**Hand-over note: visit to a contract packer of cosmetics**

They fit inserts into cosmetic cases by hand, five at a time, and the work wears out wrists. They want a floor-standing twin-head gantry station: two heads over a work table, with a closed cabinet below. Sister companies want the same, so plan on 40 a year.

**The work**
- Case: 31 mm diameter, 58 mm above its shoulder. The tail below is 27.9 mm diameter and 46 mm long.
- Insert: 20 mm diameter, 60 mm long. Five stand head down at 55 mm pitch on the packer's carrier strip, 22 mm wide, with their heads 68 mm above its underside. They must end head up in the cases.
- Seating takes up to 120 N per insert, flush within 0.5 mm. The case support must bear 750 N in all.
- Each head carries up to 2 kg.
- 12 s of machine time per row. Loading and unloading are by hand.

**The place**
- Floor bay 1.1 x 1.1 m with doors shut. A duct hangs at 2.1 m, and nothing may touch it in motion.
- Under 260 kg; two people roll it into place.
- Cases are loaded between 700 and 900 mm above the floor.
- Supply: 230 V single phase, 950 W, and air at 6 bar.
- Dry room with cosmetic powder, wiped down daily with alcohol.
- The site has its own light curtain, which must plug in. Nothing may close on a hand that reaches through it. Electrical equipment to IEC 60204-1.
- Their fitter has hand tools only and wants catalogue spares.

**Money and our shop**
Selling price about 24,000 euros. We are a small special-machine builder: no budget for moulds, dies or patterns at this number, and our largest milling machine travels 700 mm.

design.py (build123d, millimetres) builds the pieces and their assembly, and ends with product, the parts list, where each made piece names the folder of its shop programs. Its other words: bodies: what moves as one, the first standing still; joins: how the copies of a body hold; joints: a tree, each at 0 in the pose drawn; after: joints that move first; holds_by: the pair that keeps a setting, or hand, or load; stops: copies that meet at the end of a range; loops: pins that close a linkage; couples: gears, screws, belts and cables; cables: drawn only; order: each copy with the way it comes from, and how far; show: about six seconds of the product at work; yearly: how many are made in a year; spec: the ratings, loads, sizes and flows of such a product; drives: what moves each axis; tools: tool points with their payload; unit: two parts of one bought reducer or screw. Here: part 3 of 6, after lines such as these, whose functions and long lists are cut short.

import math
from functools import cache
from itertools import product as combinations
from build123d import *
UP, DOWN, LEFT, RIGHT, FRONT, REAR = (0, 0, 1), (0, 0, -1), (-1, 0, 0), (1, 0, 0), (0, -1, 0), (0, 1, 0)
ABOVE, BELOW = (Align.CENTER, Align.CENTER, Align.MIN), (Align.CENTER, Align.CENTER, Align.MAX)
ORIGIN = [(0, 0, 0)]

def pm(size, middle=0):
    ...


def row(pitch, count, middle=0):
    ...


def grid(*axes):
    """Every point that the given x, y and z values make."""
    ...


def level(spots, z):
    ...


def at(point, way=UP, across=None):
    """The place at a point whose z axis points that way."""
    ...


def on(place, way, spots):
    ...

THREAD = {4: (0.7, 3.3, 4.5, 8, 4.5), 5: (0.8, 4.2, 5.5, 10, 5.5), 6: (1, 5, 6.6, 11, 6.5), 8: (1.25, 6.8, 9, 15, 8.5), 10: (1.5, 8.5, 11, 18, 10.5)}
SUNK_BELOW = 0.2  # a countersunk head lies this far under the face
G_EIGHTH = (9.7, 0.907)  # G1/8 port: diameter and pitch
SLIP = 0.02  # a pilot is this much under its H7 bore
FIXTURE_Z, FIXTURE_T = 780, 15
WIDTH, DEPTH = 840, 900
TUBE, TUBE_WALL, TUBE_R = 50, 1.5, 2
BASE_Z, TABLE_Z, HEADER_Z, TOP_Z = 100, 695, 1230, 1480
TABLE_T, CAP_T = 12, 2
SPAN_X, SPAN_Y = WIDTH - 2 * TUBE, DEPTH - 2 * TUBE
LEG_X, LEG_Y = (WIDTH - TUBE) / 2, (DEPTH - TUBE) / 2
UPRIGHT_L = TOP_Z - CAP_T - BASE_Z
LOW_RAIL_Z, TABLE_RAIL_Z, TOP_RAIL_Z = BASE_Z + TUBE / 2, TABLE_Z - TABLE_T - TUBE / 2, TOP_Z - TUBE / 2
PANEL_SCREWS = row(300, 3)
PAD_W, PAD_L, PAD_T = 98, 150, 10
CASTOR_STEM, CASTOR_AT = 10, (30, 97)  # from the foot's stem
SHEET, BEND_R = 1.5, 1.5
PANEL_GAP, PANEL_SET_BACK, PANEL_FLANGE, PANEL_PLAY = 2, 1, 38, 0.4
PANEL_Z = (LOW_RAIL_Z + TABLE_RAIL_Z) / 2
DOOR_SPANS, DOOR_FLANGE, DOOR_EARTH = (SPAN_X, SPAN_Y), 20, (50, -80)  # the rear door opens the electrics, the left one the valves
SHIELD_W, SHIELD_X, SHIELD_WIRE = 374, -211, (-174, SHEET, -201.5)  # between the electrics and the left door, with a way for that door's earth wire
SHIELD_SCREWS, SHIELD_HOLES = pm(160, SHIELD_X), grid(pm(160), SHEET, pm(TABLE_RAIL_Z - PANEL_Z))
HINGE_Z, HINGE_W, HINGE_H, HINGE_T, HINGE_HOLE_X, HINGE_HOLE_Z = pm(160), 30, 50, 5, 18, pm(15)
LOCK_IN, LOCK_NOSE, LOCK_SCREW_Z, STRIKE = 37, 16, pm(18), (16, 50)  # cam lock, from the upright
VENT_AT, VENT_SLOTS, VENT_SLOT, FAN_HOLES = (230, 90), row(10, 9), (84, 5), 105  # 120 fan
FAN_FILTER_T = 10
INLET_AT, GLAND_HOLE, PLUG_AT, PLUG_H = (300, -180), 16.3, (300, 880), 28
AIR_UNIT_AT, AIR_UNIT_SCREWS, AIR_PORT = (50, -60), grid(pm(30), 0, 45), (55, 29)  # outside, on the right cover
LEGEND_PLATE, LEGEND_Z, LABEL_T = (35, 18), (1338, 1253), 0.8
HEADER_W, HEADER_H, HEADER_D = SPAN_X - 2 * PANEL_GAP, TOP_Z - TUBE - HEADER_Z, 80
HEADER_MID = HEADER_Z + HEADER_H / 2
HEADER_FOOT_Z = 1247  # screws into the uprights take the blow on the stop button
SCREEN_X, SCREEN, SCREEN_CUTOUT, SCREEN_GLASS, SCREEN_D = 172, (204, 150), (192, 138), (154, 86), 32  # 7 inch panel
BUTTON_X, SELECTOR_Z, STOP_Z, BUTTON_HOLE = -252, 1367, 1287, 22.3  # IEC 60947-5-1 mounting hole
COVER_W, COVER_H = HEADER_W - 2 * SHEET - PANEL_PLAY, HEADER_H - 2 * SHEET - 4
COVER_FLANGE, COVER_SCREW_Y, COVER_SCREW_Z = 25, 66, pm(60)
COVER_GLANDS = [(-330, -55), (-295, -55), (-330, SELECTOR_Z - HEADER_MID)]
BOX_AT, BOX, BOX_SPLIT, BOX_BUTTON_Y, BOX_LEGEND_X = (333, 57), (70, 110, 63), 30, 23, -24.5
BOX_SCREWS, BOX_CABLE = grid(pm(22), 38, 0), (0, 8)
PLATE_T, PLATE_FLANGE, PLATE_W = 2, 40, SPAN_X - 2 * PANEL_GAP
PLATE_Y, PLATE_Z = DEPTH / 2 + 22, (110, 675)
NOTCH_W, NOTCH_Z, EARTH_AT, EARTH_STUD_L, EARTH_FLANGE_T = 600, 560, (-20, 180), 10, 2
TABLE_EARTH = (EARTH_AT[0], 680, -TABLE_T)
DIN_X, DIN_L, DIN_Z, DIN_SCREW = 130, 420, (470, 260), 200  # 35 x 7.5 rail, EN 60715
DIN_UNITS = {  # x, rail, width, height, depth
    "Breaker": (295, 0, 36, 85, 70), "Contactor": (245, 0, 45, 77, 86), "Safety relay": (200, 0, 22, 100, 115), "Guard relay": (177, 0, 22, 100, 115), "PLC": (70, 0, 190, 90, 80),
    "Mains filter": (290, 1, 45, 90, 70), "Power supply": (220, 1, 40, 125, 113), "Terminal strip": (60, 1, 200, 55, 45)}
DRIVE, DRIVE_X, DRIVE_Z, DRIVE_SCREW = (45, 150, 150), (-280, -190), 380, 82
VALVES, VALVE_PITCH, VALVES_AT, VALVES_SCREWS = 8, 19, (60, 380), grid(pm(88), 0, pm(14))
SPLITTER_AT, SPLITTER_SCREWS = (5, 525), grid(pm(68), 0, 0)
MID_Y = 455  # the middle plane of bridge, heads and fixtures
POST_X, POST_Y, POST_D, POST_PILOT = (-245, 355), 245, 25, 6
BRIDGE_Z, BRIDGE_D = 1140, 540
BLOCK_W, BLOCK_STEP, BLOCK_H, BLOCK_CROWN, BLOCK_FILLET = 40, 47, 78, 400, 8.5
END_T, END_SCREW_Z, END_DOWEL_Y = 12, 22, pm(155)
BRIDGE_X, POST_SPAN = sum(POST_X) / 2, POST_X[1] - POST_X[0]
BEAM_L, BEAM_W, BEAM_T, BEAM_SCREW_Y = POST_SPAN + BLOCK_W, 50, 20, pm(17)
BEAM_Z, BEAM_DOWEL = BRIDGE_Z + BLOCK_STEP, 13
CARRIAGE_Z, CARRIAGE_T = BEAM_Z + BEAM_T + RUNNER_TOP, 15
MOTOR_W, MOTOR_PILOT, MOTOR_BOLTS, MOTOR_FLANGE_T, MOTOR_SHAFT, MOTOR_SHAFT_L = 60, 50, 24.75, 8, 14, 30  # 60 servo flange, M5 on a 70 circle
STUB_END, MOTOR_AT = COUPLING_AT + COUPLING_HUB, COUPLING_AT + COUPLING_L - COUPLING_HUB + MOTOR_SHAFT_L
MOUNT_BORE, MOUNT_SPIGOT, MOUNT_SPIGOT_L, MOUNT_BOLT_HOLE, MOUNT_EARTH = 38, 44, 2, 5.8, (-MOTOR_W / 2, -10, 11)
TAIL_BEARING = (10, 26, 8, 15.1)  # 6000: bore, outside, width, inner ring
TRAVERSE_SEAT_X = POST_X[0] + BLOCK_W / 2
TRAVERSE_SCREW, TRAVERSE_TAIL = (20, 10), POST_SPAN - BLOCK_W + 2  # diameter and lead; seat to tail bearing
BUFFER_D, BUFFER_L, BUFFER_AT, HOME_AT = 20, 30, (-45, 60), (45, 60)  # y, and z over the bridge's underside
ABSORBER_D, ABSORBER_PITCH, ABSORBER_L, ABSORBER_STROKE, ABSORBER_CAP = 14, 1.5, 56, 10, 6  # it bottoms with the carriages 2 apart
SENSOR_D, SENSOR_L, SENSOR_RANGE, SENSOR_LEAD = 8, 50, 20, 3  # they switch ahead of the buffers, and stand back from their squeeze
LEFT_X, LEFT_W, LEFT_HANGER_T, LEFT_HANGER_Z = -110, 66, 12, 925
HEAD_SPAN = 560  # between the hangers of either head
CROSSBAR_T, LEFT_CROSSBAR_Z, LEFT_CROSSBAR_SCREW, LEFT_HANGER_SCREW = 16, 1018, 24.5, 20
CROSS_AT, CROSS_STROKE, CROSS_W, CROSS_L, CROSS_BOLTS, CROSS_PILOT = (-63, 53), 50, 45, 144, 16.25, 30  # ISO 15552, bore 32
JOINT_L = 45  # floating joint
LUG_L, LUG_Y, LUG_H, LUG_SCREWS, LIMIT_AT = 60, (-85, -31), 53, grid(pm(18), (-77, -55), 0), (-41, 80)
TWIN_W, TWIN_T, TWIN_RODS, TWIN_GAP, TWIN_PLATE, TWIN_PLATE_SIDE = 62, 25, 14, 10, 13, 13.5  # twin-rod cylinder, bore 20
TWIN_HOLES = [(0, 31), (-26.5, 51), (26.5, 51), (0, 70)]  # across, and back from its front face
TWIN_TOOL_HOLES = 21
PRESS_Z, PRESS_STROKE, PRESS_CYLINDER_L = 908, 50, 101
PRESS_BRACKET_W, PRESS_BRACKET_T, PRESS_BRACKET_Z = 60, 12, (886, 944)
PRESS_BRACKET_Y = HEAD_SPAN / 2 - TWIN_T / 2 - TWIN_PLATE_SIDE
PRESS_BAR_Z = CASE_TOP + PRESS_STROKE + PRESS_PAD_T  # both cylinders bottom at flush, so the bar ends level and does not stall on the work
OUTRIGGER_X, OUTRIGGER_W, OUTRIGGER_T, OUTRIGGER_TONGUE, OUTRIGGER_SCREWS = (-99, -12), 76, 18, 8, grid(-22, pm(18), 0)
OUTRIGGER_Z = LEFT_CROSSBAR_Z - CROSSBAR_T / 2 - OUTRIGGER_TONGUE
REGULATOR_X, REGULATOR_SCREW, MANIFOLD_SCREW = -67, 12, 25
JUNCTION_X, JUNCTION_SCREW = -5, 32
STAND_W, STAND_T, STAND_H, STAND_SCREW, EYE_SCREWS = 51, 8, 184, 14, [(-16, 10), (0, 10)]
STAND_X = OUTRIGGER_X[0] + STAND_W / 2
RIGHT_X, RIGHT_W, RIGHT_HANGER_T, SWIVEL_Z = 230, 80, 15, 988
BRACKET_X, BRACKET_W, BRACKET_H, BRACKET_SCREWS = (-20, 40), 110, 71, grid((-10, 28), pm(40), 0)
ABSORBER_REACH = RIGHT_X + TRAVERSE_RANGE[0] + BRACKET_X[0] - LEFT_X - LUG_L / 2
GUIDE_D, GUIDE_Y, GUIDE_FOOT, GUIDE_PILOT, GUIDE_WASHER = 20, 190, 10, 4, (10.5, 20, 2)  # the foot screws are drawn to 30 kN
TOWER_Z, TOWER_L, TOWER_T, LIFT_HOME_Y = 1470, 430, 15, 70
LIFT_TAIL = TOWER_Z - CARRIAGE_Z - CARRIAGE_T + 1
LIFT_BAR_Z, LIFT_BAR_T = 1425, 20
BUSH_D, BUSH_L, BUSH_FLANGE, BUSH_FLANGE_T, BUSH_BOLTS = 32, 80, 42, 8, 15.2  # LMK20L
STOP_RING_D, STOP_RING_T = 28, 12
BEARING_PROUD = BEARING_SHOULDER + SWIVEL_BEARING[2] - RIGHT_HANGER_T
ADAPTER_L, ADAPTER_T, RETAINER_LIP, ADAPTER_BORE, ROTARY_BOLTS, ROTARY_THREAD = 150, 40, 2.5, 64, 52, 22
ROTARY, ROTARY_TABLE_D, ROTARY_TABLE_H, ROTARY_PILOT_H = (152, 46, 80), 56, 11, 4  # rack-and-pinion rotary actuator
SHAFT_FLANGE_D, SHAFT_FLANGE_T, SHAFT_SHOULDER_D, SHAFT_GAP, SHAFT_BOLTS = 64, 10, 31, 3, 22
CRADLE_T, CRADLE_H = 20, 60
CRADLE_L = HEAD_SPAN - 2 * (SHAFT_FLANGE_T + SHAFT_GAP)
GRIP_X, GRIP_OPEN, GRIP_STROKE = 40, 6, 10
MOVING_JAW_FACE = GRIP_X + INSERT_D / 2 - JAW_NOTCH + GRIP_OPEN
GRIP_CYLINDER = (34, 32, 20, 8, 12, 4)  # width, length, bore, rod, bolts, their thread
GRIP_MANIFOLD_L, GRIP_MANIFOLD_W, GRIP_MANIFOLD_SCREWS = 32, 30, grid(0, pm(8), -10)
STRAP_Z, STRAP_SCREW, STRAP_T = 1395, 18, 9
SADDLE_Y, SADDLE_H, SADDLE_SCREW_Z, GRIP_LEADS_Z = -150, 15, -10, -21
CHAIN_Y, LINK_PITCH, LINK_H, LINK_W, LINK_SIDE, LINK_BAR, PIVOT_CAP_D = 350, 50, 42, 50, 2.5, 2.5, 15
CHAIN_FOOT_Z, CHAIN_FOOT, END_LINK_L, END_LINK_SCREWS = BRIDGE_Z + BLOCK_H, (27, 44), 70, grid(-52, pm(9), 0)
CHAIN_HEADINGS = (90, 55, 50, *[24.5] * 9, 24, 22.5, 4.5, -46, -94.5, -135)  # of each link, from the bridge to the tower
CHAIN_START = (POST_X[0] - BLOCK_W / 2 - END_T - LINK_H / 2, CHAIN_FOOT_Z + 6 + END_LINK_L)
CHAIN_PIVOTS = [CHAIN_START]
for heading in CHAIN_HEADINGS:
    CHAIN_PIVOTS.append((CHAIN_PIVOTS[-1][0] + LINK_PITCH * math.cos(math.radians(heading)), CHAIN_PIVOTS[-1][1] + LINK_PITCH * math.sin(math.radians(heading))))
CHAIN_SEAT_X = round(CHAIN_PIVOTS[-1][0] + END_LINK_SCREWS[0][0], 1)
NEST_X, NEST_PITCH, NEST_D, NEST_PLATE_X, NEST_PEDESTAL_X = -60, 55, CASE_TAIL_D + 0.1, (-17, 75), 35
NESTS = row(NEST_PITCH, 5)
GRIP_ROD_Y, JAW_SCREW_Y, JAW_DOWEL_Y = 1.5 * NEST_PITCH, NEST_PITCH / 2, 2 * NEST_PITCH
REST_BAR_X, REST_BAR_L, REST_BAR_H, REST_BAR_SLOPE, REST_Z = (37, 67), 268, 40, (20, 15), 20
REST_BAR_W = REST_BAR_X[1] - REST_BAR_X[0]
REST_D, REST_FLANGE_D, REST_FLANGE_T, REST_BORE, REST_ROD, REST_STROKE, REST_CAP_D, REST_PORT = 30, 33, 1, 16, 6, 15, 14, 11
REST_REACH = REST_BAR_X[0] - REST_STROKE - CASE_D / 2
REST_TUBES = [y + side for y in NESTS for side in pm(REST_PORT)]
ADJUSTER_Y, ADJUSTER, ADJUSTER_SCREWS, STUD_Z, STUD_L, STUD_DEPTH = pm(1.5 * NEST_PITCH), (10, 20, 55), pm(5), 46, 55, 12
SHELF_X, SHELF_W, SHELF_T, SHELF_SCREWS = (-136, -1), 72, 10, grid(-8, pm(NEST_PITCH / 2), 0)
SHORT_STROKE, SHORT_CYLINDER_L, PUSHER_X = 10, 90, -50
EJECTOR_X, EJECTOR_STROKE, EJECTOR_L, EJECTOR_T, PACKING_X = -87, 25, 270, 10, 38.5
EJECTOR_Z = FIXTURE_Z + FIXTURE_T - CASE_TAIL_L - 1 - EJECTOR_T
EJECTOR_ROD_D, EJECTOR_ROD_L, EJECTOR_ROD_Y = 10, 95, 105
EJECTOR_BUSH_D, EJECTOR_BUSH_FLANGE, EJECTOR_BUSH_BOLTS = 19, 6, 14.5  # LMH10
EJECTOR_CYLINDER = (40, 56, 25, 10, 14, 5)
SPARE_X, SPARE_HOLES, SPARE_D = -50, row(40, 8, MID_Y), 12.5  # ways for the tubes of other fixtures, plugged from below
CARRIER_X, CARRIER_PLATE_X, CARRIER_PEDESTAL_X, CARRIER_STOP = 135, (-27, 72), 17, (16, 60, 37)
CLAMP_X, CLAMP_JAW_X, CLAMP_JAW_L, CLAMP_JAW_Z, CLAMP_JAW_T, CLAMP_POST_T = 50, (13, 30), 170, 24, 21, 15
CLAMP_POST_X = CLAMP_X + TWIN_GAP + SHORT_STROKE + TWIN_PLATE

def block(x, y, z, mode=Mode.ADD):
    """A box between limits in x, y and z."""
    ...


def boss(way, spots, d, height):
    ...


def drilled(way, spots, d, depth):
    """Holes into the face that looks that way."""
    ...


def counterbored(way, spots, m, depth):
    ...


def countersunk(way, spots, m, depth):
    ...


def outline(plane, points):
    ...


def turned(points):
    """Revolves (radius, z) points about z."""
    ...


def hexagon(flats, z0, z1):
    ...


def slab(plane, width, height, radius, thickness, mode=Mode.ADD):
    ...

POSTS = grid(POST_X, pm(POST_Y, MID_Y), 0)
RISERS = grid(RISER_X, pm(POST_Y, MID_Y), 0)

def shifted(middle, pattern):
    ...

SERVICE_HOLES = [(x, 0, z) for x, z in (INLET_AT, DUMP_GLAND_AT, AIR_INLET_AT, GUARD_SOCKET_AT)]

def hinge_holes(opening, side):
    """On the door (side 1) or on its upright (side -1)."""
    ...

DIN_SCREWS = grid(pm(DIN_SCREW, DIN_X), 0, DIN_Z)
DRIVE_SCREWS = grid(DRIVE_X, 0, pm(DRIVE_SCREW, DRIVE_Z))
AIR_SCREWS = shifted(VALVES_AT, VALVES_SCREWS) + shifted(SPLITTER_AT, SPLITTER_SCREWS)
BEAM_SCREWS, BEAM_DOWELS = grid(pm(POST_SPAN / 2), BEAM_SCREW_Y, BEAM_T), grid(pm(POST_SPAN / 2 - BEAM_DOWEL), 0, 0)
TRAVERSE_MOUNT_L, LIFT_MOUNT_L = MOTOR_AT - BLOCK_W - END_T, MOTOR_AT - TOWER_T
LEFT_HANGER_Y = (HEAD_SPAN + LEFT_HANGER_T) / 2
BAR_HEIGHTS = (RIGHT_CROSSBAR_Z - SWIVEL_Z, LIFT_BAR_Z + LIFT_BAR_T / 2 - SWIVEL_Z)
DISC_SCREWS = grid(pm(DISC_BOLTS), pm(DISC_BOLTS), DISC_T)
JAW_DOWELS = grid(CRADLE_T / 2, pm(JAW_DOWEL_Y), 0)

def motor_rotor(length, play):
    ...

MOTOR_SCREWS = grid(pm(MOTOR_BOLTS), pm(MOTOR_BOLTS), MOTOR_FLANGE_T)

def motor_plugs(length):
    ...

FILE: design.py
def make_motor(length):
    with BuildPart() as part:
        slab(Plane.XY, MOTOR_W, MOTOR_W, 3, MOTOR_FLANGE_T)
        with BuildSketch(Plane.XY.offset(MOTOR_FLANGE_T)):
            Rectangle(MOTOR_W, MOTOR_W)
            with GridLocations(MOTOR_W, MOTOR_W, 2, 2):
                RectangleRounded(22, 22, 5, mode=Mode.SUBTRACT)
        extrude(amount=length - MOTOR_FLANGE_T)
        boss(DOWN, ORIGIN, MOTOR_PILOT - SLIP, 3)
        for _, y, z in motor_plugs(length):  # keyed power and encoder plugs
            block(pm(13), (y - 9, -MOTOR_W / 2), pm(11, z))
        revolve(outline(Plane.XZ, motor_rotor(length, 0.04)), Axis.Z, mode=Mode.SUBTRACT)
        drilled(UP, MOTOR_SCREWS, THREAD[5][2], MOTOR_FLANGE_T)
    return part.part


def make_motor_shaft(length):
    with BuildPart() as part:
        turned(motor_rotor(length, 0))
    return part.part


def make_flange_bush():
    with BuildPart() as part:
        slab(Plane.XY, BUSH_FLANGE, BUSH_FLANGE, 5, BUSH_FLANGE_T)
        boss(DOWN, ORIGIN, BUSH_D - SLIP, BUSH_L - BUSH_FLANGE_T)
        drilled(UP, grid(0, 0, BUSH_FLANGE_T), GUIDE_D + 2 * SLIP, BUSH_L)
        drilled(UP, grid(pm(BUSH_BOLTS), pm(BUSH_BOLTS), BUSH_FLANGE_T), THREAD[5][2], BUSH_FLANGE_T)
    return part.part


def make_ejector_bush():
    with BuildPart() as part:
        with BuildSketch() as plan:
            Polygon((-21, -5), (0, -14), (21, -5), (21, 5), (0, 14), (-21, 5), align=None)
            fillet(plan.vertices(), 4)
        extrude(amount=EJECTOR_BUSH_FLANGE)
        boss(DOWN, ORIGIN, EJECTOR_BUSH_D - SLIP, 23)
        drilled(UP, grid(0, 0, EJECTOR_BUSH_FLANGE), EJECTOR_ROD_D + 2 * SLIP, 29)
        drilled(UP, grid(pm(EJECTOR_BUSH_BOLTS), 0, EJECTOR_BUSH_FLANGE), THREAD[4][2], EJECTOR_BUSH_FLANGE)
    return part.part


def make_buffer():
    with BuildPart() as part:
        turned([(0, -10), (3, -10), (3, 0), (BUFFER_D / 2, 0), (BUFFER_D / 2, BUFFER_L - 2), (BUFFER_D / 2 - 2, BUFFER_L), (0, BUFFER_L)])
    return part.part


ABSORBER_NOSE = ABSORBER_REACH - ABSORBER_CAP - ABSORBER_STROKE


def make_shock_absorber():
    r, tail, cap = ABSORBER_D / 2, ABSORBER_NOSE - ABSORBER_L, ABSORBER_REACH - ABSORBER_CAP
    with BuildPart() as part:
        turned([(0, tail), (r, tail), (r, ABSORBER_NOSE), (2.5, ABSORBER_NOSE), (2.5, cap), (r - 1, cap), (r - 1, ABSORBER_REACH), (0, ABSORBER_REACH)])
    return part.part


def make_proximity_switch():
    with BuildPart() as part:
        Cylinder(SENSOR_D / 2, SENSOR_L, align=BELOW)
    return part.part


# Cylinders: the rod leaves the front face z = 0; the piston stops on the ends of its bore.
PISTON_L, GLAND_L, PORT_L, G_PORT_L, RUNNING = 10, 12, 5, 8, 0.04
CROSS_PORTS = grid(0, -CROSS_W / 2, (-30, 13 - CROSS_L))
CROSS_THREADS = grid(pm(CROSS_BOLTS), pm(CROSS_BOLTS), 0)
CROSS_REACH = LEFT_X - LUG_L / 2 - JOINT_L - (POST_X[0] - BLOCK_W / 2 - END_T)


def piston_room(spots, bore, rod, stroke, gland=GLAND_L, piston=PISTON_L):
    drilled(UP, level(spots, 20), rod + 2 * RUNNING, 20 + gland)
    drilled(UP, level(spots, -gland), bore, stroke + piston)


def piston_rods(spots, bore, rod, stroke, reach, gland=GLAND_L, piston=PISTON_L):
    """As drawn in; reach is how far the rod then stands out."""
    boss(DOWN, level(spots, -gland - stroke), bore - 2 * RUNNING, piston)
    boss(UP, level(spots, -gland - stroke), rod, gland + stroke + reach)


REST_PORTS, REST_PISTON = grid(pm(REST_PORT), 0, -REST_BAR_W), (6, 4)  # lengths of gland and piston


def make_rest_cylinder():
    with BuildPart() as part:
        boss(DOWN, ORIGIN, REST_D - SLIP, REST_BAR_W)
        boss(DOWN, ORIGIN, REST_FLANGE_D, REST_FLANGE_T)
        piston_room(ORIGIN, REST_BORE, REST_ROD, REST_STROKE, *REST_PISTON)
        drilled(DOWN, REST_PORTS, 5, PORT_L)
    return part.part


def make_rest_plunger():
    with BuildPart() as part:
        piston_rods(ORIGIN, REST_BORE, REST_ROD, REST_STROKE, REST_REACH, *REST_PISTON)
        boss(DOWN, grid(0, 0, REST_REACH), REST_CAP_D, 4)
    return part.part


def make_cross_cylinder():
    with BuildPart() as part:
        slab(Plane.XY, CROSS_W, CROSS_W, 5, -CROSS_L)
        for way in (FRONT, REAR, LEFT, RIGHT):  # waist of the profile tube, with the switch grooves
            with Locations(at((way[0] * CROSS_W / 2, way[1] * CROSS_W / 2, -CROSS_L / 2 - 8), way)):
                Box(18, CROSS_L - 70, 4, mode=Mode.SUBTRACT)
        boss(UP, ORIGIN, CROSS_PILOT - SLIP, 18)
        piston_room(ORIGIN, 32, 12, CROSS_STROKE, 45)
        drilled(UP, CROSS_THREADS, 6, 17)
        drilled(FRONT, CROSS_PORTS, G_EIGHTH[0], G_PORT_L)
    return part.part


def make_cross_rod():
    with BuildPart() as part:
        piston_rods(ORIGIN, 32, 12, CROSS_STROKE, CROSS_REACH, 45)
        boss(UP, grid(0, 0, CROSS_REACH), 10, 15)
    return part.part


def make_floating_joint():
    with BuildPart() as part:
        hexagon(17, 0, 14)
        turned([(0, 14), (12, 14), (12, JOINT_L - 6), (5, JOINT_L - 6), (5, JOINT_L + 15), (0, JOINT_L + 15)])
        hexagon(17, JOINT_L - 6, JOINT_L)
        drilled(DOWN, ORIGIN, 10, 18)
    return part.part


TWIN_SCREWS = [(x, TWIN_T / 2, -back) for x, back in TWIN_HOLES]
TWIN_SIDE_THREADS = grid(pm(TWIN_TOOL_HOLES), TWIN_PLATE_SIDE, TWIN_GAP + TWIN_PLATE / 2)
TWIN_FACE_THREADS = grid(pm(TWIN_TOOL_HOLES), 0, TWIN_GAP + TWIN_PLATE)


def twin_ports(length, way):
    return grid(way[0] * TWIN_W / 2, 0, (-24, 15 - length))


def make_twin_cylinder(length, stroke):
    """It is screwed down on its -y face, and has ports on both sides."""
    with BuildPart() as part:
        slab(Plane.XY, TWIN_W, TWIN_T, 1.5, -length)
        block(pm(3), (-TWIN_T / 2, 2 - TWIN_T / 2), (-17, 0), Mode.SUBTRACT)  # seat of the bumper screw
        piston_room(grid(pm(TWIN_RODS), 0, 0), 19, 10, stroke, 28)
        counterbored(REAR, TWIN_SCREWS, 4, TWIN_T)
        for way in (LEFT, RIGHT):
            drilled(way, twin_ports(length, way), 5, PORT_L)
    return part.part


def make_twin_rods(stroke, way, threads):
    with BuildPart() as part:
        piston_rods(grid(pm(TWIN_RODS), 0, 0), 19, 10, stroke, TWIN_GAP, 28)
        block(pm(TWIN_W / 2 - 1), (0.5 - TWIN_T / 2, TWIN_PLATE_SIDE), (TWIN_GAP, TWIN_GAP + TWIN_PLATE))
        boss(DOWN, grid(0, 5 - TWIN_T / 2, TWIN_GAP), 8, TWIN_GAP - 1)  # bumper screw
        drilled(way, threads, 4, 2 * TWIN_PLATE_SIDE if way == REAR else TWIN_PLATE - 1)
    return part.part


def compact_ports(size):
    return grid(size[0] / 2, 0, (-8, 8 - size[1]))


def compact_threads(size):
    return grid(pm(size[4]), pm(size[4]), 0)


def make_compact_cylinder(size, stroke):
    width, length, bore, rod, _, thread = size
    with BuildPart() as part:
        slab(Plane.XY, width, width, 4, -length)
        piston_room(ORIGIN, bore, rod, stroke, 8)
        drilled(UP, compact_threads(size), thread, 13)
        drilled(RIGHT, compact_ports(size), 5, PORT_L)
    return part.part


def make_compact_rod(size, stroke, reach):
    with BuildPart() as part:
        piston_rods(ORIGIN, size[2], size[3], stroke, reach, 8)
        drilled(UP, grid(0, 0, reach), size[5], 14)
    return part.part


GRIP_REACH = MOVING_JAW_FACE + CRADLE_T / 2 - GRIP_STROKE
EJECTOR_REACH = EJECTOR_Z - TABLE_Z + TABLE_T
ROTARY_PORTS = grid(ROTARY[0] / 2, 0, pm(11, ROTARY[1] / 2))
ROTARY_SCREWS = grid(pm(ROTARY_BOLTS), 0, ROTARY[1])


def rotary_pinion(play):
    r = ROTARY_TABLE_D / 2
    return [(0, -ROTARY_TABLE_H), (r, -ROTARY_TABLE_H), (r, -0.5), (12 + play, -0.5), (12 + play, 10 - play), (16 + play, 10 - play), (16 + play, 36 + play), (0, 36 + play)]


def make_rotary_actuator():
    length, depth, height = ROTARY
    with BuildPart() as part:
        boss(DOWN, ORIGIN, ADAPTER_BORE - SLIP, ROTARY_PILOT_H)  # centring boss round the table
        drilled(UP, ORIGIN, ROTARY_TABLE_D + 1, ROTARY_PILOT_H)
        block(pm(length / 2 - 15), pm(height / 2), (0, depth))
        block(pm(length / 2), pm(height / 2 - 0.5), (0.5, depth - 0.5))  # end caps
        boss(RIGHT, grid(length / 2, pm(28), depth / 2), 12, 16)  # shock absorbers, which also set both ends
        revolve(outline(Plane.XZ, rotary_pinion(RUNNING)), Axis.Z, mode=Mode.SUBTRACT)
        counterbored(UP, ROTARY_SCREWS, 8, depth)
        drilled(RIGHT, ROTARY_PORTS, 5, PORT_L)
    return part.part


def make_rotary_table():
    with BuildPart() as part:
        turned(rotary_pinion(0))
        drilled(DOWN, level(DISC_SCREWS, -ROTARY_TABLE_H), 5, 9.5)
    return part.part


ELBOW_Z, ELBOW_L, FITTING_L, TUBE_D, THIN_TUBE_D = 11, 18, 15, 6, 4


def make_speed_controller(thread, port):
    r, stud = thread / 2, port - 1
    with BuildPart() as part:
        turned([(0, -stud), (r, -stud), (r, 0), (r + 2, 0), (r + 2, 3), (r + 3, 3), (r + 3, 17), (1.5, 17), (1.5, 20), (3.5, 20), (3.5, 24), (0, 24)])
        boss(RIGHT, grid(0, 0, ELBOW_Z), 10, ELBOW_L)
        drilled(RIGHT, grid(ELBOW_L, 0, ELBOW_Z), TUBE_D + 0.1, 8)
        drilled(RIGHT, grid(ELBOW_L, 0, ELBOW_Z), 2.5, ELBOW_L)
        drilled(DOWN, grid(0, 0, -stud), 2.5, stud + ELBOW_Z + 2)
    return part.part


def make_straight_fitting():
    with BuildPart() as part:
        turned([(1.25, 1 - PORT_L), (2.5, 1 - PORT_L), (2.5, 0), (4, 0), (4, FITTING_L), (1.25, FITTING_L)])
        hexagon(8, 0, 4)
        drilled(UP, grid(0, 0, FITTING_L), THIN_TUBE_D + 0.1, 8)
        drilled(UP, grid(0, 0, FITTING_L), 2.5, FITTING_L)
    return part.part


def make_cable_saddle():
    with BuildPart() as part:
        block((-SADDLE_H, 0), pm(5), (GRIP_LEADS_Z - 5, SADDLE_SCREW_Z + 5))
        block((1.5 - SADDLE_H, 0), pm(5), pm(THIN_TUBE_D / 2, GRIP_LEADS_Z), Mode.SUBTRACT)
        drilled(RIGHT, grid(0, 0, SADDLE_SCREW_Z), THREAD[4][2], SADDLE_H)
    return part.part


def make_cable_strap():
    with BuildPart() as part:
        slab(Plane.XY, 2 * STRAP_SCREW + 10, 12, 2, STRAP_T)
        block(pm(12), pm(6), (0, 6.5), Mode.SUBTRACT)
        drilled(DOWN, grid(pm(STRAP_SCREW), 0, 0), THREAD[4][2], STRAP_T)
    return part.part


def make_lead_clip(d):
    with BuildPart() as part:
        slab(Plane.XY, 16, 16, 2, d + 1.5)
        block(pm(8), pm(d / 2), (0.5, d + 0.5), Mode.SUBTRACT)
        block(pm(8), pm(0.3 * d), (d + 0.5, d + 1.5), Mode.SUBTRACT)
    return part.part


def make_press_regulator():
    with BuildPart() as part:
        slab(Plane.XY, 36, 36, 4, 40)
        boss(UP, ORIGIN, 30, 64)
        drilled(DOWN, grid(0, pm(REGULATOR_SCREW), 0), 4, 10)
    return part.part


def make_head_manifold():
    with BuildPart() as part:
        slab(Plane.XY, 60, 30, 4, -57)
        drilled(UP, grid(pm(MANIFOLD_SCREW), 0, 0), 4, 10)
    return part.part


def make_grip_manifold():
    with BuildPart() as part:
        block((-GRIP_MANIFOLD_L, 0), pm(GRIP_MANIFOLD_W / 2), (GRIP_LEADS_Z - 5, 6))
        drilled(RIGHT, GRIP_MANIFOLD_SCREWS, THREAD[4][2], GRIP_MANIFOLD_L)
    return part.part


def make_junction_box():
    with BuildPart() as part:
        slab(Plane.XY, 40, 80, 3, 94)
        drilled(DOWN, grid(0, pm(JUNCTION_SCREW), 0), 4, 11)
    return part.part


def make_row_sensor():
    with BuildPart() as part:
        block(pm(STAND_W / 2), (0, 18), (-3, 22))
        boss(RIGHT, grid(STAND_W / 2, 9, 6), 10, 1)  # lens
        drilled(FRONT, [(x, 0, z) for x, z in EYE_SCREWS], 4, 11)
    return part.part


# Chain links run along +x from their first pivot, and bend toward -z.


def link_side(y, disc_x, other_x):
    """Half of one side plate: round about one pivot, cut back from the other."""
    r, toward = LINK_H / 2, math.copysign(1, other_x - disc_x)
    with BuildSketch(Plane.XZ.offset(-y)) as plate:
        with BuildLine():
            Polyline((disc_x, -r), (other_x - 17 * toward, -r), (other_x, 0), (other_x - 4 * toward, r), (disc_x, r), close=True)
        make_face()
        with Locations((disc_x, 0)):
            Circle(r)
            Circle(4, mode=Mode.SUBTRACT)
        with Locations((other_x, 0)):
            Circle(r + 0.5, mode=Mode.SUBTRACT)
    extrude(plate.sketch, LINK_SIDE / 2, both=True)


LINK_OUTER_Y = (LINK_W - LINK_SIDE) / 2
LINK_INNER_Y = LINK_OUTER_Y - LINK_SIDE - 0.2


def make_chain_link():
    r, mid = LINK_H / 2, LINK_PITCH / 2
    with BuildPart() as part:
        for side in (-1, 1):
            link_side(side * LINK_OUTER_Y, 0, LINK_PITCH)
            link_side(side * LINK_INNER_Y, LINK_PITCH, 0)
        block(pm(6, mid), pm(LINK_W / 2), (r - LINK_BAR, r))
        block(pm(6, mid), pm(LINK_W / 2), (-r, LINK_BAR - r))
    return part.part


def end_link_screws(way):
    return [(-way * x, y, 6 - LINK_H / 2) for x, y, _ in END_LINK_SCREWS]

def cheek_screws(side):
    """They hold the fixed end link's side plates to its floor."""
    return grid(pm(10, END_LINK_SCREWS[0][0]), side[1] * (LINK_INNER_Y + LINK_SIDE / 2), 3 - LINK_H / 2)


def make_end_link(plate_y, way):
    """The link at either end: it reaches out along way, and is screwed down by its floor."""
    r = LINK_H / 2
    with BuildPart() as part:
        for side in (-1, 1):
            link_side(side * plate_y, 0, way * (END_LINK_L + r))
        block((way * END_LINK_L, way * 2 * END_LINK_L), pm(LINK_W), pm(LINK_H), Mode.SUBTRACT)
        block((way * 36, way * END_LINK_L), pm(plate_y), (-r, 6 - r))
        countersunk(UP, end_link_screws(way), 5, 6)
        if way < 0:
            for side in (FRONT, REAR):
                drilled(side, cheek_screws(side), 3, 12)
    return part.part


def make_pivot_cap():
    with BuildPart() as part:
        turned([(0, -2 * LINK_SIDE - 0.2), (3.9, -2 * LINK_SIDE - 0.2), (3.9, 0), (PIVOT_CAP_D / 2, 0), (PIVOT_CAP_D / 2, 1), (5, 2), (0, 2)])
    return part.part


# Controls: the panel's face is z = 0.
SCREEN_THREADS = grid(pm(80), pm(40), -SCREEN_D)


def make_touch_screen():
    with BuildPart() as part:
        slab(Plane.XY, *SCREEN, 4, 6)
        block(pm(SCREEN_CUTOUT[0] / 2 - 1), pm(SCREEN_CUTOUT[1] / 2 - 1), (-SCREEN_D, 0))
        block(pm(SCREEN_GLASS[0] / 2), pm(SCREEN_GLASS[1] / 2), (4, 6), Mode.SUBTRACT)
        drilled(DOWN, SCREEN_THREADS, 4, 9)
    return part.part


def make_screen_glass():
    with BuildPart() as part:
        block(pm(SCREEN_GLASS[0] / 2), pm(SCREEN_GLASS[1] / 2), (4, 5.5))
    return part.part


def make_screen_clamp():
    with BuildPart() as part:
        block((72, 102), pm(48), (-SCREEN_D - 2, -SCREEN_D))
        block((98, 102), pm(48), (-SCREEN_D, -SHEET))
        drilled(UP, SCREEN_THREADS[2:], THREAD[4][2], 2)
    return part.part


def make_button_collar():
    with BuildPart() as part:
        turned([(0, -14), (11, -14), (11, 0), (15, 0), (15, 7), (13.5, 9), (0, 9)])
    return part.part


def make_selector_knob():
    with BuildPart() as part:
        boss(UP, grid(0, 0, 9), 24, 4)
        slab(Plane.XY.offset(13), 26, 7, 3, 11)
    return part.part


def make_mushroom_head():
    with BuildPart() as part:
        turned([(0, 9), (14, 9), (14, 23), (20, 25), (20, 29), (17, 31.5), (9, 33), (0, 33.5)])
    return part.part


def make_start_button():
    with BuildPart() as part:
        turned([(0, 9), (12, 9), (12, 11), (11, 12), (0, 12)])
    return part.part


def make_contact_block():
    with BuildPart() as part:
        slab(Plane.XY.offset(-SHEET), 30, 40, 3, -44)
        drilled(UP, grid(0, 0, -SHEET), 22, 15)
    return part.part


def make_box_base():
    with BuildPart() as part:
        slab(Plane.XY, *BOX[:2], 3, BOX_SPLIT)
        slab(Plane.XY.offset(3), BOX[0] - 6, BOX[1] - 6, 1, BOX_SPLIT, Mode.SUBTRACT)
        boss(UP, BOX_SCREWS, 10, 13)
        drilled(DOWN, BOX_SCREWS, 4, 11)
        drilled(DOWN, level([BOX_CABLE], 0), SPARE_D, 3)
    return part.part


def make_box_lid():
    with BuildPart() as part:
        slab(Plane.XY.offset(BOX_SPLIT), *BOX[:2], 3, BOX[2] - BOX_SPLIT)
        fillet(part.edges().group_by(Axis.Z)[-1], 2)
        slab(Plane.XY.offset(BOX_SPLIT), BOX[0] - 6, BOX[1] - 6, 1, BOX[2] - BOX_SPLIT - SHEET, Mode.SUBTRACT)
        drilled(UP, grid(0, pm(BOX_BUTTON_Y), BOX[2]), BUTTON_HOLE, SHEET)
    return part.part


# Cabinet units stand on y = 0 and reach toward +y


def make_din_rail():
    right = [(13.5, 0), (13.5, 6.5), (17.5, 6.5), (17.5, 7.5), (12.5, 7.5), (12.5, 1)]
    with BuildPart() as part:
        extrude(outline(Plane.YZ, [(y, z) for z, y in right] + [(y, -z) for z, y in right[::-1]]), DIN_L / 2, both=True)
        drilled(FRONT, grid(pm(DIN_SCREW), 0, 0), THREAD[4][2], 1)
    return part.part


def make_din_unit(name):
    width, height, depth = DIN_UNITS[name][2:]
    with BuildPart() as part:
        block(pm(width / 2), (3, depth - 14), pm(height / 2))
        block(pm(width / 2), (3, depth), pm(height / 2 - 14))
        block(pm(width), (6.5, 7.5), pm(17.5), Mode.SUBTRACT)  # clip for the rail
        block(pm(width), (0, 7.5), pm(15.5), Mode.SUBTRACT)
        drilled(REAR, grid(row(10, int(width / 10)), depth - 14, pm(height / 2 - 7)), 4.5, 4)  # terminal screws
    return part.part


def make_servo_drive():
    width, depth, height = DRIVE
    with BuildPart() as part:
        block(pm(width / 2), (0, 3), pm(DRIVE_SCREW + 7))
        block(pm(width / 2), (0, depth), pm(height / 2))
        for x in row(8, 5):  # heat sink
            block(pm(2, x), (8, 50), pm(height), Mode.SUBTRACT)
        for z in row(34, 4):  # keyed sockets
            block(pm(8), (depth, depth + 12), pm(12, z))
        drilled(FRONT, grid(0, 0, pm(DRIVE_SCREW)), THREAD[4][2], 3)
    return part.part


def make_valve_manifold():
    with BuildPart() as part:
        block(pm(VALVES_SCREWS[-1][0] + 8), (0, 3), pm(24))
        block(pm(VALVES * VALVE_PITCH / 2 + 3), (0, 25), pm(30))
        for x in row(VALVE_PITCH, VALVES):
            block(pm(9, x), (25, 52), (-62, 35))
            boss(REAR, grid(x, 52, pm(10)), 10, 8)
        drilled(FRONT, VALVES_SCREWS, THREAD[4][2], 3)
    return part.part


def make_air_unit():
    with BuildPart() as part:
        block(pm(45), (0, 3), (-20, 54))
        block(pm(AIR_PORT[0]), (3, 55), pm(22))
        boss(DOWN, grid(-25, 30, -22), 40, 75)  # filter bowl
        boss(UP, grid(0, 32, 22), 34, 40)  # regulator knob
        boss(REAR, grid(-25, 55, 0), 40, 18)  # gauge
        boss(LEFT, grid(-AIR_PORT[0], AIR_PORT[1], 0), 26, 35)  # hand slide valve
        boss(LEFT, grid(-AIR_PORT[0], AIR_PORT[1], 0), 12, 55)  # plug for the site's hose
        drilled(FRONT, AIR_UNIT_SCREWS, THREAD[4][2], 3)
    return part.part


SPLITTER_PORTS = row(12, len(REST_TUBES))


def make_tube_splitter():
    with BuildPart() as part:
        block(pm(SPLITTER_SCREWS[-1][0] + 7), (0, 3), pm(10))
        block(pm(62), (0, 22), pm(10))
        boss(UP, grid(SPLITTER_PORTS, 14, 10), 10, 6)
        drilled(FRONT, SPLITTER_SCREWS, THREAD[4][2], 3)
    return part.part


def make_tie(width, depth, radius):
    with BuildPart() as part:
        slab(Plane.XY.offset(-2), width + 2, depth + 2, radius + 1, 4)
        slab(Plane.XY.offset(-2), width, depth, radius, 4, Mode.SUBTRACT)
    return part.part


def make_earth_stud():
    with BuildPart() as part:
        boss(UP, ORIGIN, 12, EARTH_FLANGE_T)
        boss(UP, ORIGIN, 4, EARTH_STUD_L)
    return part.part


def make_earth_lug():
    with BuildPart() as part:
        boss(UP, ORIGIN, 8, 1)
        block(pm(2.5), (0, 16), (0, 1))
        block(pm(2.5), (8, 16), (0, 5))
        drilled(DOWN, ORIGIN, 4.3, 1)
    return part.part


def make_mains_plug():
    with BuildPart() as part:
        block(pm(17), (-40, 0), (0, PLUG_H))
        fillet(part.edges().filter_by(Axis.Y), 6)
        for x, z in ((-7, 8), (7, 8), (0, 20)):
            block(pm(0.75, x), (0, 18), pm(3, z))
    return part.part


FAN_THREADS = grid(pm(FAN_HOLES / 2), pm(FAN_HOLES / 2), 0)


def make_vent(depth, blades):
    with BuildPart() as part:
        slab(Plane.XY, 120, 120, 6, depth)
        drilled(UP, grid(0, 0, depth), 114, depth if blades else depth - 4)
        if blades:
            boss(UP, ORIGIN, 44, depth)
            with Locations((0, 0, depth / 2)), PolarLocations(39, blades):
                Box(38, 24, 1.5, rotation=(35, 0, 0))
        drilled(DOWN, FAN_THREADS, 4, 11)
    return part.part


def make_fan_filter():
    with BuildPart() as part:
        slab(Plane.XY, 120, 120, 6, FAN_FILTER_T)
        block(pm(47), pm(47), (0, FAN_FILTER_T - 2), Mode.SUBTRACT)
        for y in VENT_SLOTS:
            block(pm(VENT_SLOT[0] / 2), pm(VENT_SLOT[1] / 2, y), (0, FAN_FILTER_T), Mode.SUBTRACT)
        drilled(DOWN, FAN_THREADS, THREAD[4][2], FAN_FILTER_T)
    return part.part


# ---------------------------------------------------------------- places

HALF_TURN = Rot(0, 0, 180)
BOTH_ENDS = (Location(), HALF_TURN)
CENTRE = Pos(0, DEPTH / 2, 0)
TABLE = Pos(0, 0, TABLE_Z)
CORNERS = grid(pm(LEG_X), pm(LEG_Y, DEPTH / 2), 0)
STANDING = [Pos(x, y, BASE_Z + UPRIGHT_L / 2) * Rot(0, 0, turn) * Rot(0, 90, 0) for (x, y, _), turn in zip(CORNERS, (0, 180, 180, 90))]
PADS = [Pos(x, y, BASE_Z - PAD_T / 2) * Rot(180 * (y > DEPTH / 2), 180 * (x > 0), 0) for x, y, _ in CORNERS]
CASTORS = [Pos(p) for p in grid(pm(LEG_X - CASTOR_AT[0]), pm(LEG_Y - CASTOR_AT[1], DEPTH / 2), BASE_Z - PAD_T)]
SIDES = [CENTRE * Rot(0, 0, turn) for turn in (-90, 90)]
FRONT_PANEL = Pos(0, PANEL_SET_BACK, PANEL_Z)
LOW_SIDE_RAILS, TABLE_SIDE_RAILS = ["Door sill-1", "Low side rail-1"], ["Door head rail-1", "Table side rail-1"]
SIDE_COVER = SIDES[1] * Pos(0, -SHEET - WIDTH / 2, PANEL_Z)
ELECTRICS_SHIELD = SIDES[0] * Pos(SHIELD_X, -SPAN_X / 2, PANEL_Z)
DOORS = [Pos(0, DEPTH, PANEL_Z) * HALF_TURN, SIDES[0] * Pos(0, -WIDTH / 2, PANEL_Z)]
DOOR_NAMES, HINGE_POSTS, STRIKE_POSTS = ["Rear door-1", "Side door-1"], ["Rear upright-2", "Rear upright-1"], ["Rear upright-1", "Front upright-1"]
HINGES = [place * Pos((PANEL_GAP - opening) / 2, -HINGE_T, z) for place, opening in zip(DOORS, DOOR_SPANS) for z in HINGE_Z]
LOCKS = [place * at((opening / 2 - LOCK_IN, SHEET, 0), REAR) for place, opening in zip(DOORS, DOOR_SPANS)]
STRIKES = [place * at((opening / 2, DOOR_FLANGE, 0), REAR) for place, opening in zip(DOORS, DOOR_SPANS)]
HEADER = Pos(0, PANEL_SET_BACK, HEADER_MID)
HEADER_COVER = HEADER * Pos(0, HEADER_D, 0) * HALF_TURN
SCREEN_PLACE = HEADER * at((SCREEN_X, 0, 0), FRONT)
BUTTON_BOX = TABLE * Pos(*BOX_AT)
SELECTOR, HEADER_STOP = [at((BUTTON_X, PANEL_SET_BACK, z), FRONT) for z in (SELECTOR_Z, STOP_Z)]
BOX_START, BOX_STOP = [BUTTON_BOX * Pos(0, y, BOX[2]) for y in pm(BOX_BUTTON_Y)]
MAINS_GLAND, DUMP_GLAND, AIR_INLET, GUARD_SOCKET = on(SIDE_COVER, FRONT, SERVICE_HOLES)
GLANDS = [MAINS_GLAND, DUMP_GLAND] + [HEADER * at((x, HEADER_D, z), REAR) for x, z in COVER_GLANDS]
AIR_UNIT = SIDE_COVER * Pos(AIR_UNIT_AT[0], 0, AIR_UNIT_AT[1]) * HALF_TURN
VENTS = [side * at((VENT_AT[0], SHEET, VENT_AT[1]), REAR) for side in (DOORS[1], SIDE_COVER)]
FAN_FILTER = SIDE_COVER * at((VENT_AT[0], 0, VENT_AT[1]), FRONT)
LEGENDS = on(Location(), FRONT, grid(BUTTON_X, PANEL_SET_BACK, LEGEND_Z)) + [place * at((BOX_LEGEND_X, 0, 0), UP, REAR) for place in (BOX_START, BOX_STOP)]
ELECTRICS = Pos(0, PLATE_Y, 0)
AIR_SIDE = Pos(0, PLATE_Y - PLATE_T, 0)
DIN_PLACE = {name: ELECTRICS * Pos(unit[0], 0, DIN_Z[unit[1]]) for name, unit in DIN_UNITS.items()}
DRIVES = [ELECTRICS * Pos(x, 0, DRIVE_Z) for x in DRIVE_X]
VALVE_PLACE, SPLITTER = [AIR_SIDE * Pos(x, 0, z) * HALF_TURN for x, z in (VALVES_AT, SPLITTER_AT)]
PANEL_NUTS = {
    "Panel rail-1": on(Location(), UP, grid(PANEL_SCREWS, TUBE / 2, LOW_RAIL_Z + TUBE / 2)),
    **{rail: on(Location(), DOWN, grid(PANEL_SCREWS, TUBE / 2, z - TUBE / 2)) for rail, z in (("Table rail-1", TABLE_RAIL_Z), ("Panel rail-3", TOP_RAIL_Z))},
    **{rails[n]: on(side, REAR, grid(0, -SPAN_X / 2, z)) + (on(side, FRONT, grid(PANEL_SCREWS, -WIDTH / 2, z)) if n else on(side, REAR, grid(SHIELD_SCREWS, -SPAN_X / 2, z)))
       for rails, z in ((LOW_SIDE_RAILS, LOW_RAIL_Z), (TABLE_SIDE_RAILS, TABLE_RAIL_Z)) for n, side in enumerate(SIDES)},
    **{host: on(place, FRONT, hinge_holes(opening, side)) for hosts, side in ((HINGE_POSTS, -1), (DOOR_NAMES, 1)) for host, place, opening in zip(hosts, DOORS, DOOR_SPANS)},
    "Side cover-1": on(SIDE_COVER, FRONT, shifted(AIR_UNIT_AT, AIR_UNIT_SCREWS)),
    **{f"Front upright-{n}": [at((-way[0] * SPAN_X / 2, TUBE / 2, HEADER_FOOT_Z), way)] for n, way in ((1, RIGHT), (2, LEFT))},
    "Backplate-1": on(ELECTRICS, REAR, DIN_SCREWS + DRIVE_SCREWS) + on(AIR_SIDE, FRONT, AIR_SCREWS),
    "Header cover-1": [p for way in (LEFT, RIGHT) for p in on(HEADER, way, grid(way[0] * COVER_W / 2, COVER_SCREW_Y, COVER_SCREW_Z))],
}
PANEL_NUT_HOSTS = [(host, place) for host, places in PANEL_NUTS.items() for place in places]
HEADER_FEET = [at((way[0] * SPAN_X / 2, TUBE / 2, HEADER_FOOT_Z), (-way[0], 0, 0)) for way in (LEFT, RIGHT)]
PANEL_SHIMS = PANEL_NUTS["Panel rail-1"] + PANEL_NUTS["Table rail-1"] + [PANEL_NUTS[rail][0] for rail in LOW_SIDE_RAILS + TABLE_SIDE_RAILS]
MAINS_CLIPS = on(CENTRE, RIGHT, grid(-SPAN_X / 2, row(150, 3), TOP_RAIL_Z))  # for the power switch's cable

SOCKETS = [TABLE * Pos(p) * Rot(0, 0, 180 * (k == 0)) for k, p in enumerate(POSTS)]
COLLARS = [TABLE * Pos(p) for p in RISERS]
LEFT_BLOCK, RIGHT_BLOCK = [Pos(x, MID_Y, BRIDGE_Z) for x in POST_X]
LEFT_END, RIGHT_END = LEFT_BLOCK * Pos(-(BLOCK_W + END_T) / 2, 0, 0), RIGHT_BLOCK * Pos((BLOCK_W + END_T) / 2, 0, 0)
BEAMS = [Pos(BRIDGE_X, y, BEAM_Z) for y in pm(POST_Y, MID_Y)]
LEAD_CLIPS = on(BEAMS[1], REAR, grid(row(200, 3), BEAM_W / 2, BEAM_T / 2))  # for the home switch's lead
TRAVERSE_AXIS = at((TRAVERSE_SEAT_X, MID_Y, BEAM_Z), LEFT, REAR)
LIFT_AXIS = Pos(RIGHT_X, MID_Y, TOWER_Z)
SCREW_AXES = (TRAVERSE_AXIS, LIFT_AXIS)
TAILS = [axis * Pos(0, 0, -tail - TAIL_BEARING[2]) for axis, tail in zip(SCREW_AXES, (TRAVERSE_TAIL, LIFT_TAIL))]
TRAVERSE_MOTOR, LIFT_MOTOR = [axis * Pos(0, 0, MOTOR_AT) for axis in SCREW_AXES]
MOUNTS = [TRAVERSE_MOTOR * Pos(0, 0, -TRAVERSE_MOUNT_L) * HALF_TURN, LIFT_MOTOR * Pos(0, 0, -LIFT_MOUNT_L)]
CROSS_CYLINDER = LEFT_END * at((-END_T / 2, *CROSS_AT), RIGHT, DOWN)
CHAIN_FOOT_PLACE = Pos(CHAIN_START[0] + LINK_H / 2, CHAIN_Y, CHAIN_FOOT_Z)

LEFT_HEAD = Pos(LEFT_X, MID_Y, 0)
LEFT_CARRIAGE = LEFT_HEAD * Pos(0, 0, CARRIAGE_Z)
LEFT_HANGERS = [LEFT_CARRIAGE * end * Pos(0, -LEFT_HANGER_Y, 0) for end in BOTH_ENDS]
LEFT_CROSSBAR = LEFT_HEAD * Pos(0, 0, LEFT_CROSSBAR_Z)
PRESS_CYLINDERS = [LEFT_HEAD * end * at((0, (TWIN_T - HEAD_SPAN) / 2, PRESS_Z), DOWN, LEFT) for end in BOTH_ENDS]
PRESS_BRACKETS = [LEFT_HEAD * end * Pos(0, -PRESS_BRACKET_Y, PRESS_BRACKET_Z[0]) for end in BOTH_ENDS]
PRESS_PADS = on(LEFT_HEAD, DOWN, grid(0, NESTS, PRESS_BAR_Z))
OUTRIGGER = LEFT_HEAD * Pos(0, 0, OUTRIGGER_Z)
STAND = OUTRIGGER * Pos(STAND_X, OUTRIGGER_W / 2, OUTRIGGER_T - STAND_H)
BUFFER, ABSORBER = RIGHT_BLOCK * at((-BLOCK_W / 2, *BUFFER_AT), LEFT), LEFT_HEAD * Pos(0, 0, BRIDGE_Z) * at((LUG_L / 2, *BUFFER_AT), RIGHT)
SWITCH_SEATS = [RIGHT_BLOCK * at((-BLOCK_W / 2, *HOME_AT), LEFT), LEFT_HEAD * Pos(0, 0, BRIDGE_Z) * at((LUG_L / 2, *LIMIT_AT), RIGHT), LIFT_AXIS * at((0, LIFT_HOME_Y, 0), DOWN)]
SWITCH_REACH = [gap + SENSOR_LEAD - SENSOR_RANGE for gap in (BUFFER_L, ABSORBER_REACH, STOP_RING_T + BUSH_FLANGE_T)]
SWITCH_NUTS = SWITCH_SEATS[:2] + [LIFT_AXIS * Pos(0, LIFT_HOME_Y, TOWER_T)]
SWITCHES = [place * Pos(0, 0, reach) for place, reach in zip(SWITCH_SEATS, SWITCH_REACH)]

RIGHT_HEAD = Pos(RIGHT_X, MID_Y, 0)
RIGHT_CARRIAGE = RIGHT_HEAD * Pos(0, 0, CARRIAGE_Z)
TRAVERSE_NUT_PLACE = RIGHT_HEAD * at((BRACKET_X[0], 0, BEAM_Z), LEFT)
LIFT_BAR = RIGHT_HEAD * Pos(0, 0, LIFT_BAR_Z)
LIFT_NUT_PLACE = LIFT_BAR * at((0, 0, 0), DOWN)
SWIVEL = RIGHT_HEAD * Pos(0, 0, SWIVEL_Z)
RIGHT_HANGERS = [SWIVEL * end * Pos(0, -HEAD_SPAN / 2, 0) for end in BOTH_ENDS]
STRAPS = [hanger * at((0, -RIGHT_HANGER_T, STRAP_Z - SWIVEL_Z), FRONT) for hanger in RIGHT_HANGERS]
SHAFTS = [SWIVEL * at((0, way[1] * CRADLE_L / 2, 0), way) for way in (FRONT, REAR)]
FRONT_FACE, REAR_FACE = [shaft * Pos(0, 0, SHAFT_FLANGE_T + SHAFT_GAP + RIGHT_HANGER_T) for shaft in SHAFTS]
END_CAP = FRONT_FACE * Pos(0, 0, BEARING_PROUD)
ROTARY_PLACE = REAR_FACE * Pos(0, 0, ADAPTER_T)
DISC = ROTARY_PLACE * at((0, 0, -ROTARY_TABLE_H), DOWN, REAR)
GRIP_CYLINDERS = [SWIVEL * at((-CRADLE_T / 2, y, 0), RIGHT, inward) for y, inward in zip(pm(GRIP_ROD_Y), (REAR, FRONT))]
GRIP_MANIFOLD = SWIVEL * Pos(-CRADLE_T / 2, 0, 0)
SADDLE = GRIP_MANIFOLD * Pos(0, SADDLE_Y, 0)
MOVING_JAW = SWIVEL * Pos(MOVING_JAW_FACE, 0, 0)
CHAIN_SEAT = Pos(CHAIN_SEAT_X, CHAIN_Y, TOWER_Z + TOWER_T)
LINKS = [Pos(x, CHAIN_Y, z) * Rot(0, -heading, 0) for (x, z), heading in zip(CHAIN_PIVOTS, (*CHAIN_HEADINGS, -180))]
FIXED_END_LINK = Pos(CHAIN_START[0], CHAIN_Y, CHAIN_START[1]) * Rot(0, -90, 0)
MOVING_END_LINK = LINKS[-1] * Rot(180, 0, 0)

NEST = Pos(NEST_X, MID_Y, FIXTURE_Z)
SHELF = NEST * Pos(0, 0, FIXTURE_T)
REST_BAR = SHELF * Pos(REST_BAR_X[1], 0, 0)
RESTS = on(REST_BAR, LEFT, grid(-REST_BAR_W, NESTS, REST_Z))
ADJUSTERS = [NEST * Pos(NEST_PLATE_X[1], y, 0) for y in ADJUSTER_Y]
PUSHER = SHELF * at((PUSHER_X, 0, SHELF_T + TWIN_T / 2), RIGHT, REAR)
PUSH_BAR = SHELF * Pos(PUSHER_X + TWIN_GAP + TWIN_PLATE, 0, SHELF_T + TWIN_T / 2)
EJECTOR = Pos(EJECTOR_X, MID_Y, EJECTOR_Z)
EJECTOR_CYLINDER_PLACE = at((EJECTOR_X, MID_Y, TABLE_Z - TABLE_T), UP, FRONT)
CARRIER = Pos(CARRIER_X, MID_Y, FIXTURE_Z)
CLAMP = CARRIER * at((CLAMP_X, 0, -TWIN_T / 2), RIGHT, FRONT)
CLAMP_POST = CARRIER * Pos(CLAMP_POST_X, 0, 0)

# Each earth lug has a stud or screw of its own, on bared metal
EARTH_STUDS = {
    "Panel rail-2": at((0, DEPTH - 35, LOW_RAIL_Z + TUBE / 2), UP, LEFT),
    "Side cover-1": at((WIDTH / 2, 690, PANEL_Z + INLET_AT[1]), LEFT, DOWN),
    **{name: place * at((DOOR_EARTH[0] - opening / 2, SHEET, DOOR_EARTH[1]), REAR) for name, place, opening in zip(DOOR_NAMES, DOORS, DOOR_SPANS)},
    "Header-1": HEADER * at((SHEET - HEADER_W / 2, HEADER_D / 2, -30), RIGHT),
}
EARTH_SCREWS = [ELECTRICS * at((EARTH_AT[0], 0, EARTH_AT[1]), REAR, LEFT)] + [mount * at(MOUNT_EARTH, LEFT, DOWN) for mount in MOUNTS] + [TABLE * at(TABLE_EARTH, DOWN)]
EARTH_LUGS = EARTH_SCREWS + [stud * Pos(0, 0, EARTH_FLANGE_T) for stud in EARTH_STUDS.values()]
EARTH_NUTS = [lug * Pos(0, 0, 1) for lug in EARTH_LUGS[len(EARTH_SCREWS):]] + [AIR_SIDE * at((EARTH_AT[0], 0, EARTH_AT[1]), FRONT)]

DOWELS = {
    "Beam dowel": [place for beam in BEAMS for place in on(beam, UP, BEAM_DOWELS)],
    "Left dowel": on(LEFT_CROSSBAR, REAR, grid(0, pm(HEAD_SPAN / 2), 0)),
    "Right dowel": on(SWIVEL, REAR, grid(0, pm(HEAD_SPAN / 2), BAR_HEIGHTS)),
    "End dowel": on(LEFT_BLOCK, LEFT, grid(-BLOCK_W / 2, END_DOWEL_Y, END_SCREW_Z)),
    "Jaw dowel": on(SWIVEL, RIGHT, JAW_DOWELS),
}


def elbow(place, way, port, outlet):
    """A speed controller in a port of the unit at that place; its tube leaves toward outlet."""
    there = Plane(place * at(port, way))
    return Location(Plane(origin=there.origin, z_dir=there.z_dir, x_dir=outlet))


ELBOWS = {
    "Cross elbow": [elbow(CROSS_CYLINDER, FRONT, p, way) for p, way in zip(CROSS_PORTS, (DOWN, RIGHT))],
    "Press elbow": [elbow(c, side, p, way) for c, side, way in zip(PRESS_CYLINDERS, (RIGHT, LEFT), (REAR, FRONT)) for p in twin_ports(PRESS_CYLINDER_L, side)],
    "Pusher elbow": [elbow(PUSHER, LEFT, p, way) for p, way in zip(twin_ports(SHORT_CYLINDER_L, LEFT), (DOWN, (1, 0, -1)))],
    "Clamp elbow": [elbow(CLAMP, RIGHT, p, (1, 0, -0.8)) for p in twin_ports(SHORT_CYLINDER_L, RIGHT)],
    "Ejector elbow": [elbow(EJECTOR_CYLINDER_PLACE, RIGHT, p, LEFT) for p in compact_ports(EJECTOR_CYLINDER)],
    "Swivel elbow": [elbow(ROTARY_PLACE, RIGHT, p, UP) for p in ROTARY_PORTS],
    "Rest elbow": [elbow(rest, DOWN, p, DOWN) for rest in RESTS for p in REST_PORTS],
}
FITTINGS = ELBOWS | {"Grip fitting": [p for c in GRIP_CYLINDERS for p in on(c, RIGHT, compact_ports(GRIP_CYLINDER))]}


def sunk(places, way, spots, m):
    """Cap screws on the floor of their counterbores."""
    return [p * Pos(0, 0, -THREAD[m][4]) for p in plain(places, way, spots)]


def flush(places, way, spots):
    return [p * Pos(0, 0, -SUNK_BELOW) for p in plain(places, way, spots)]
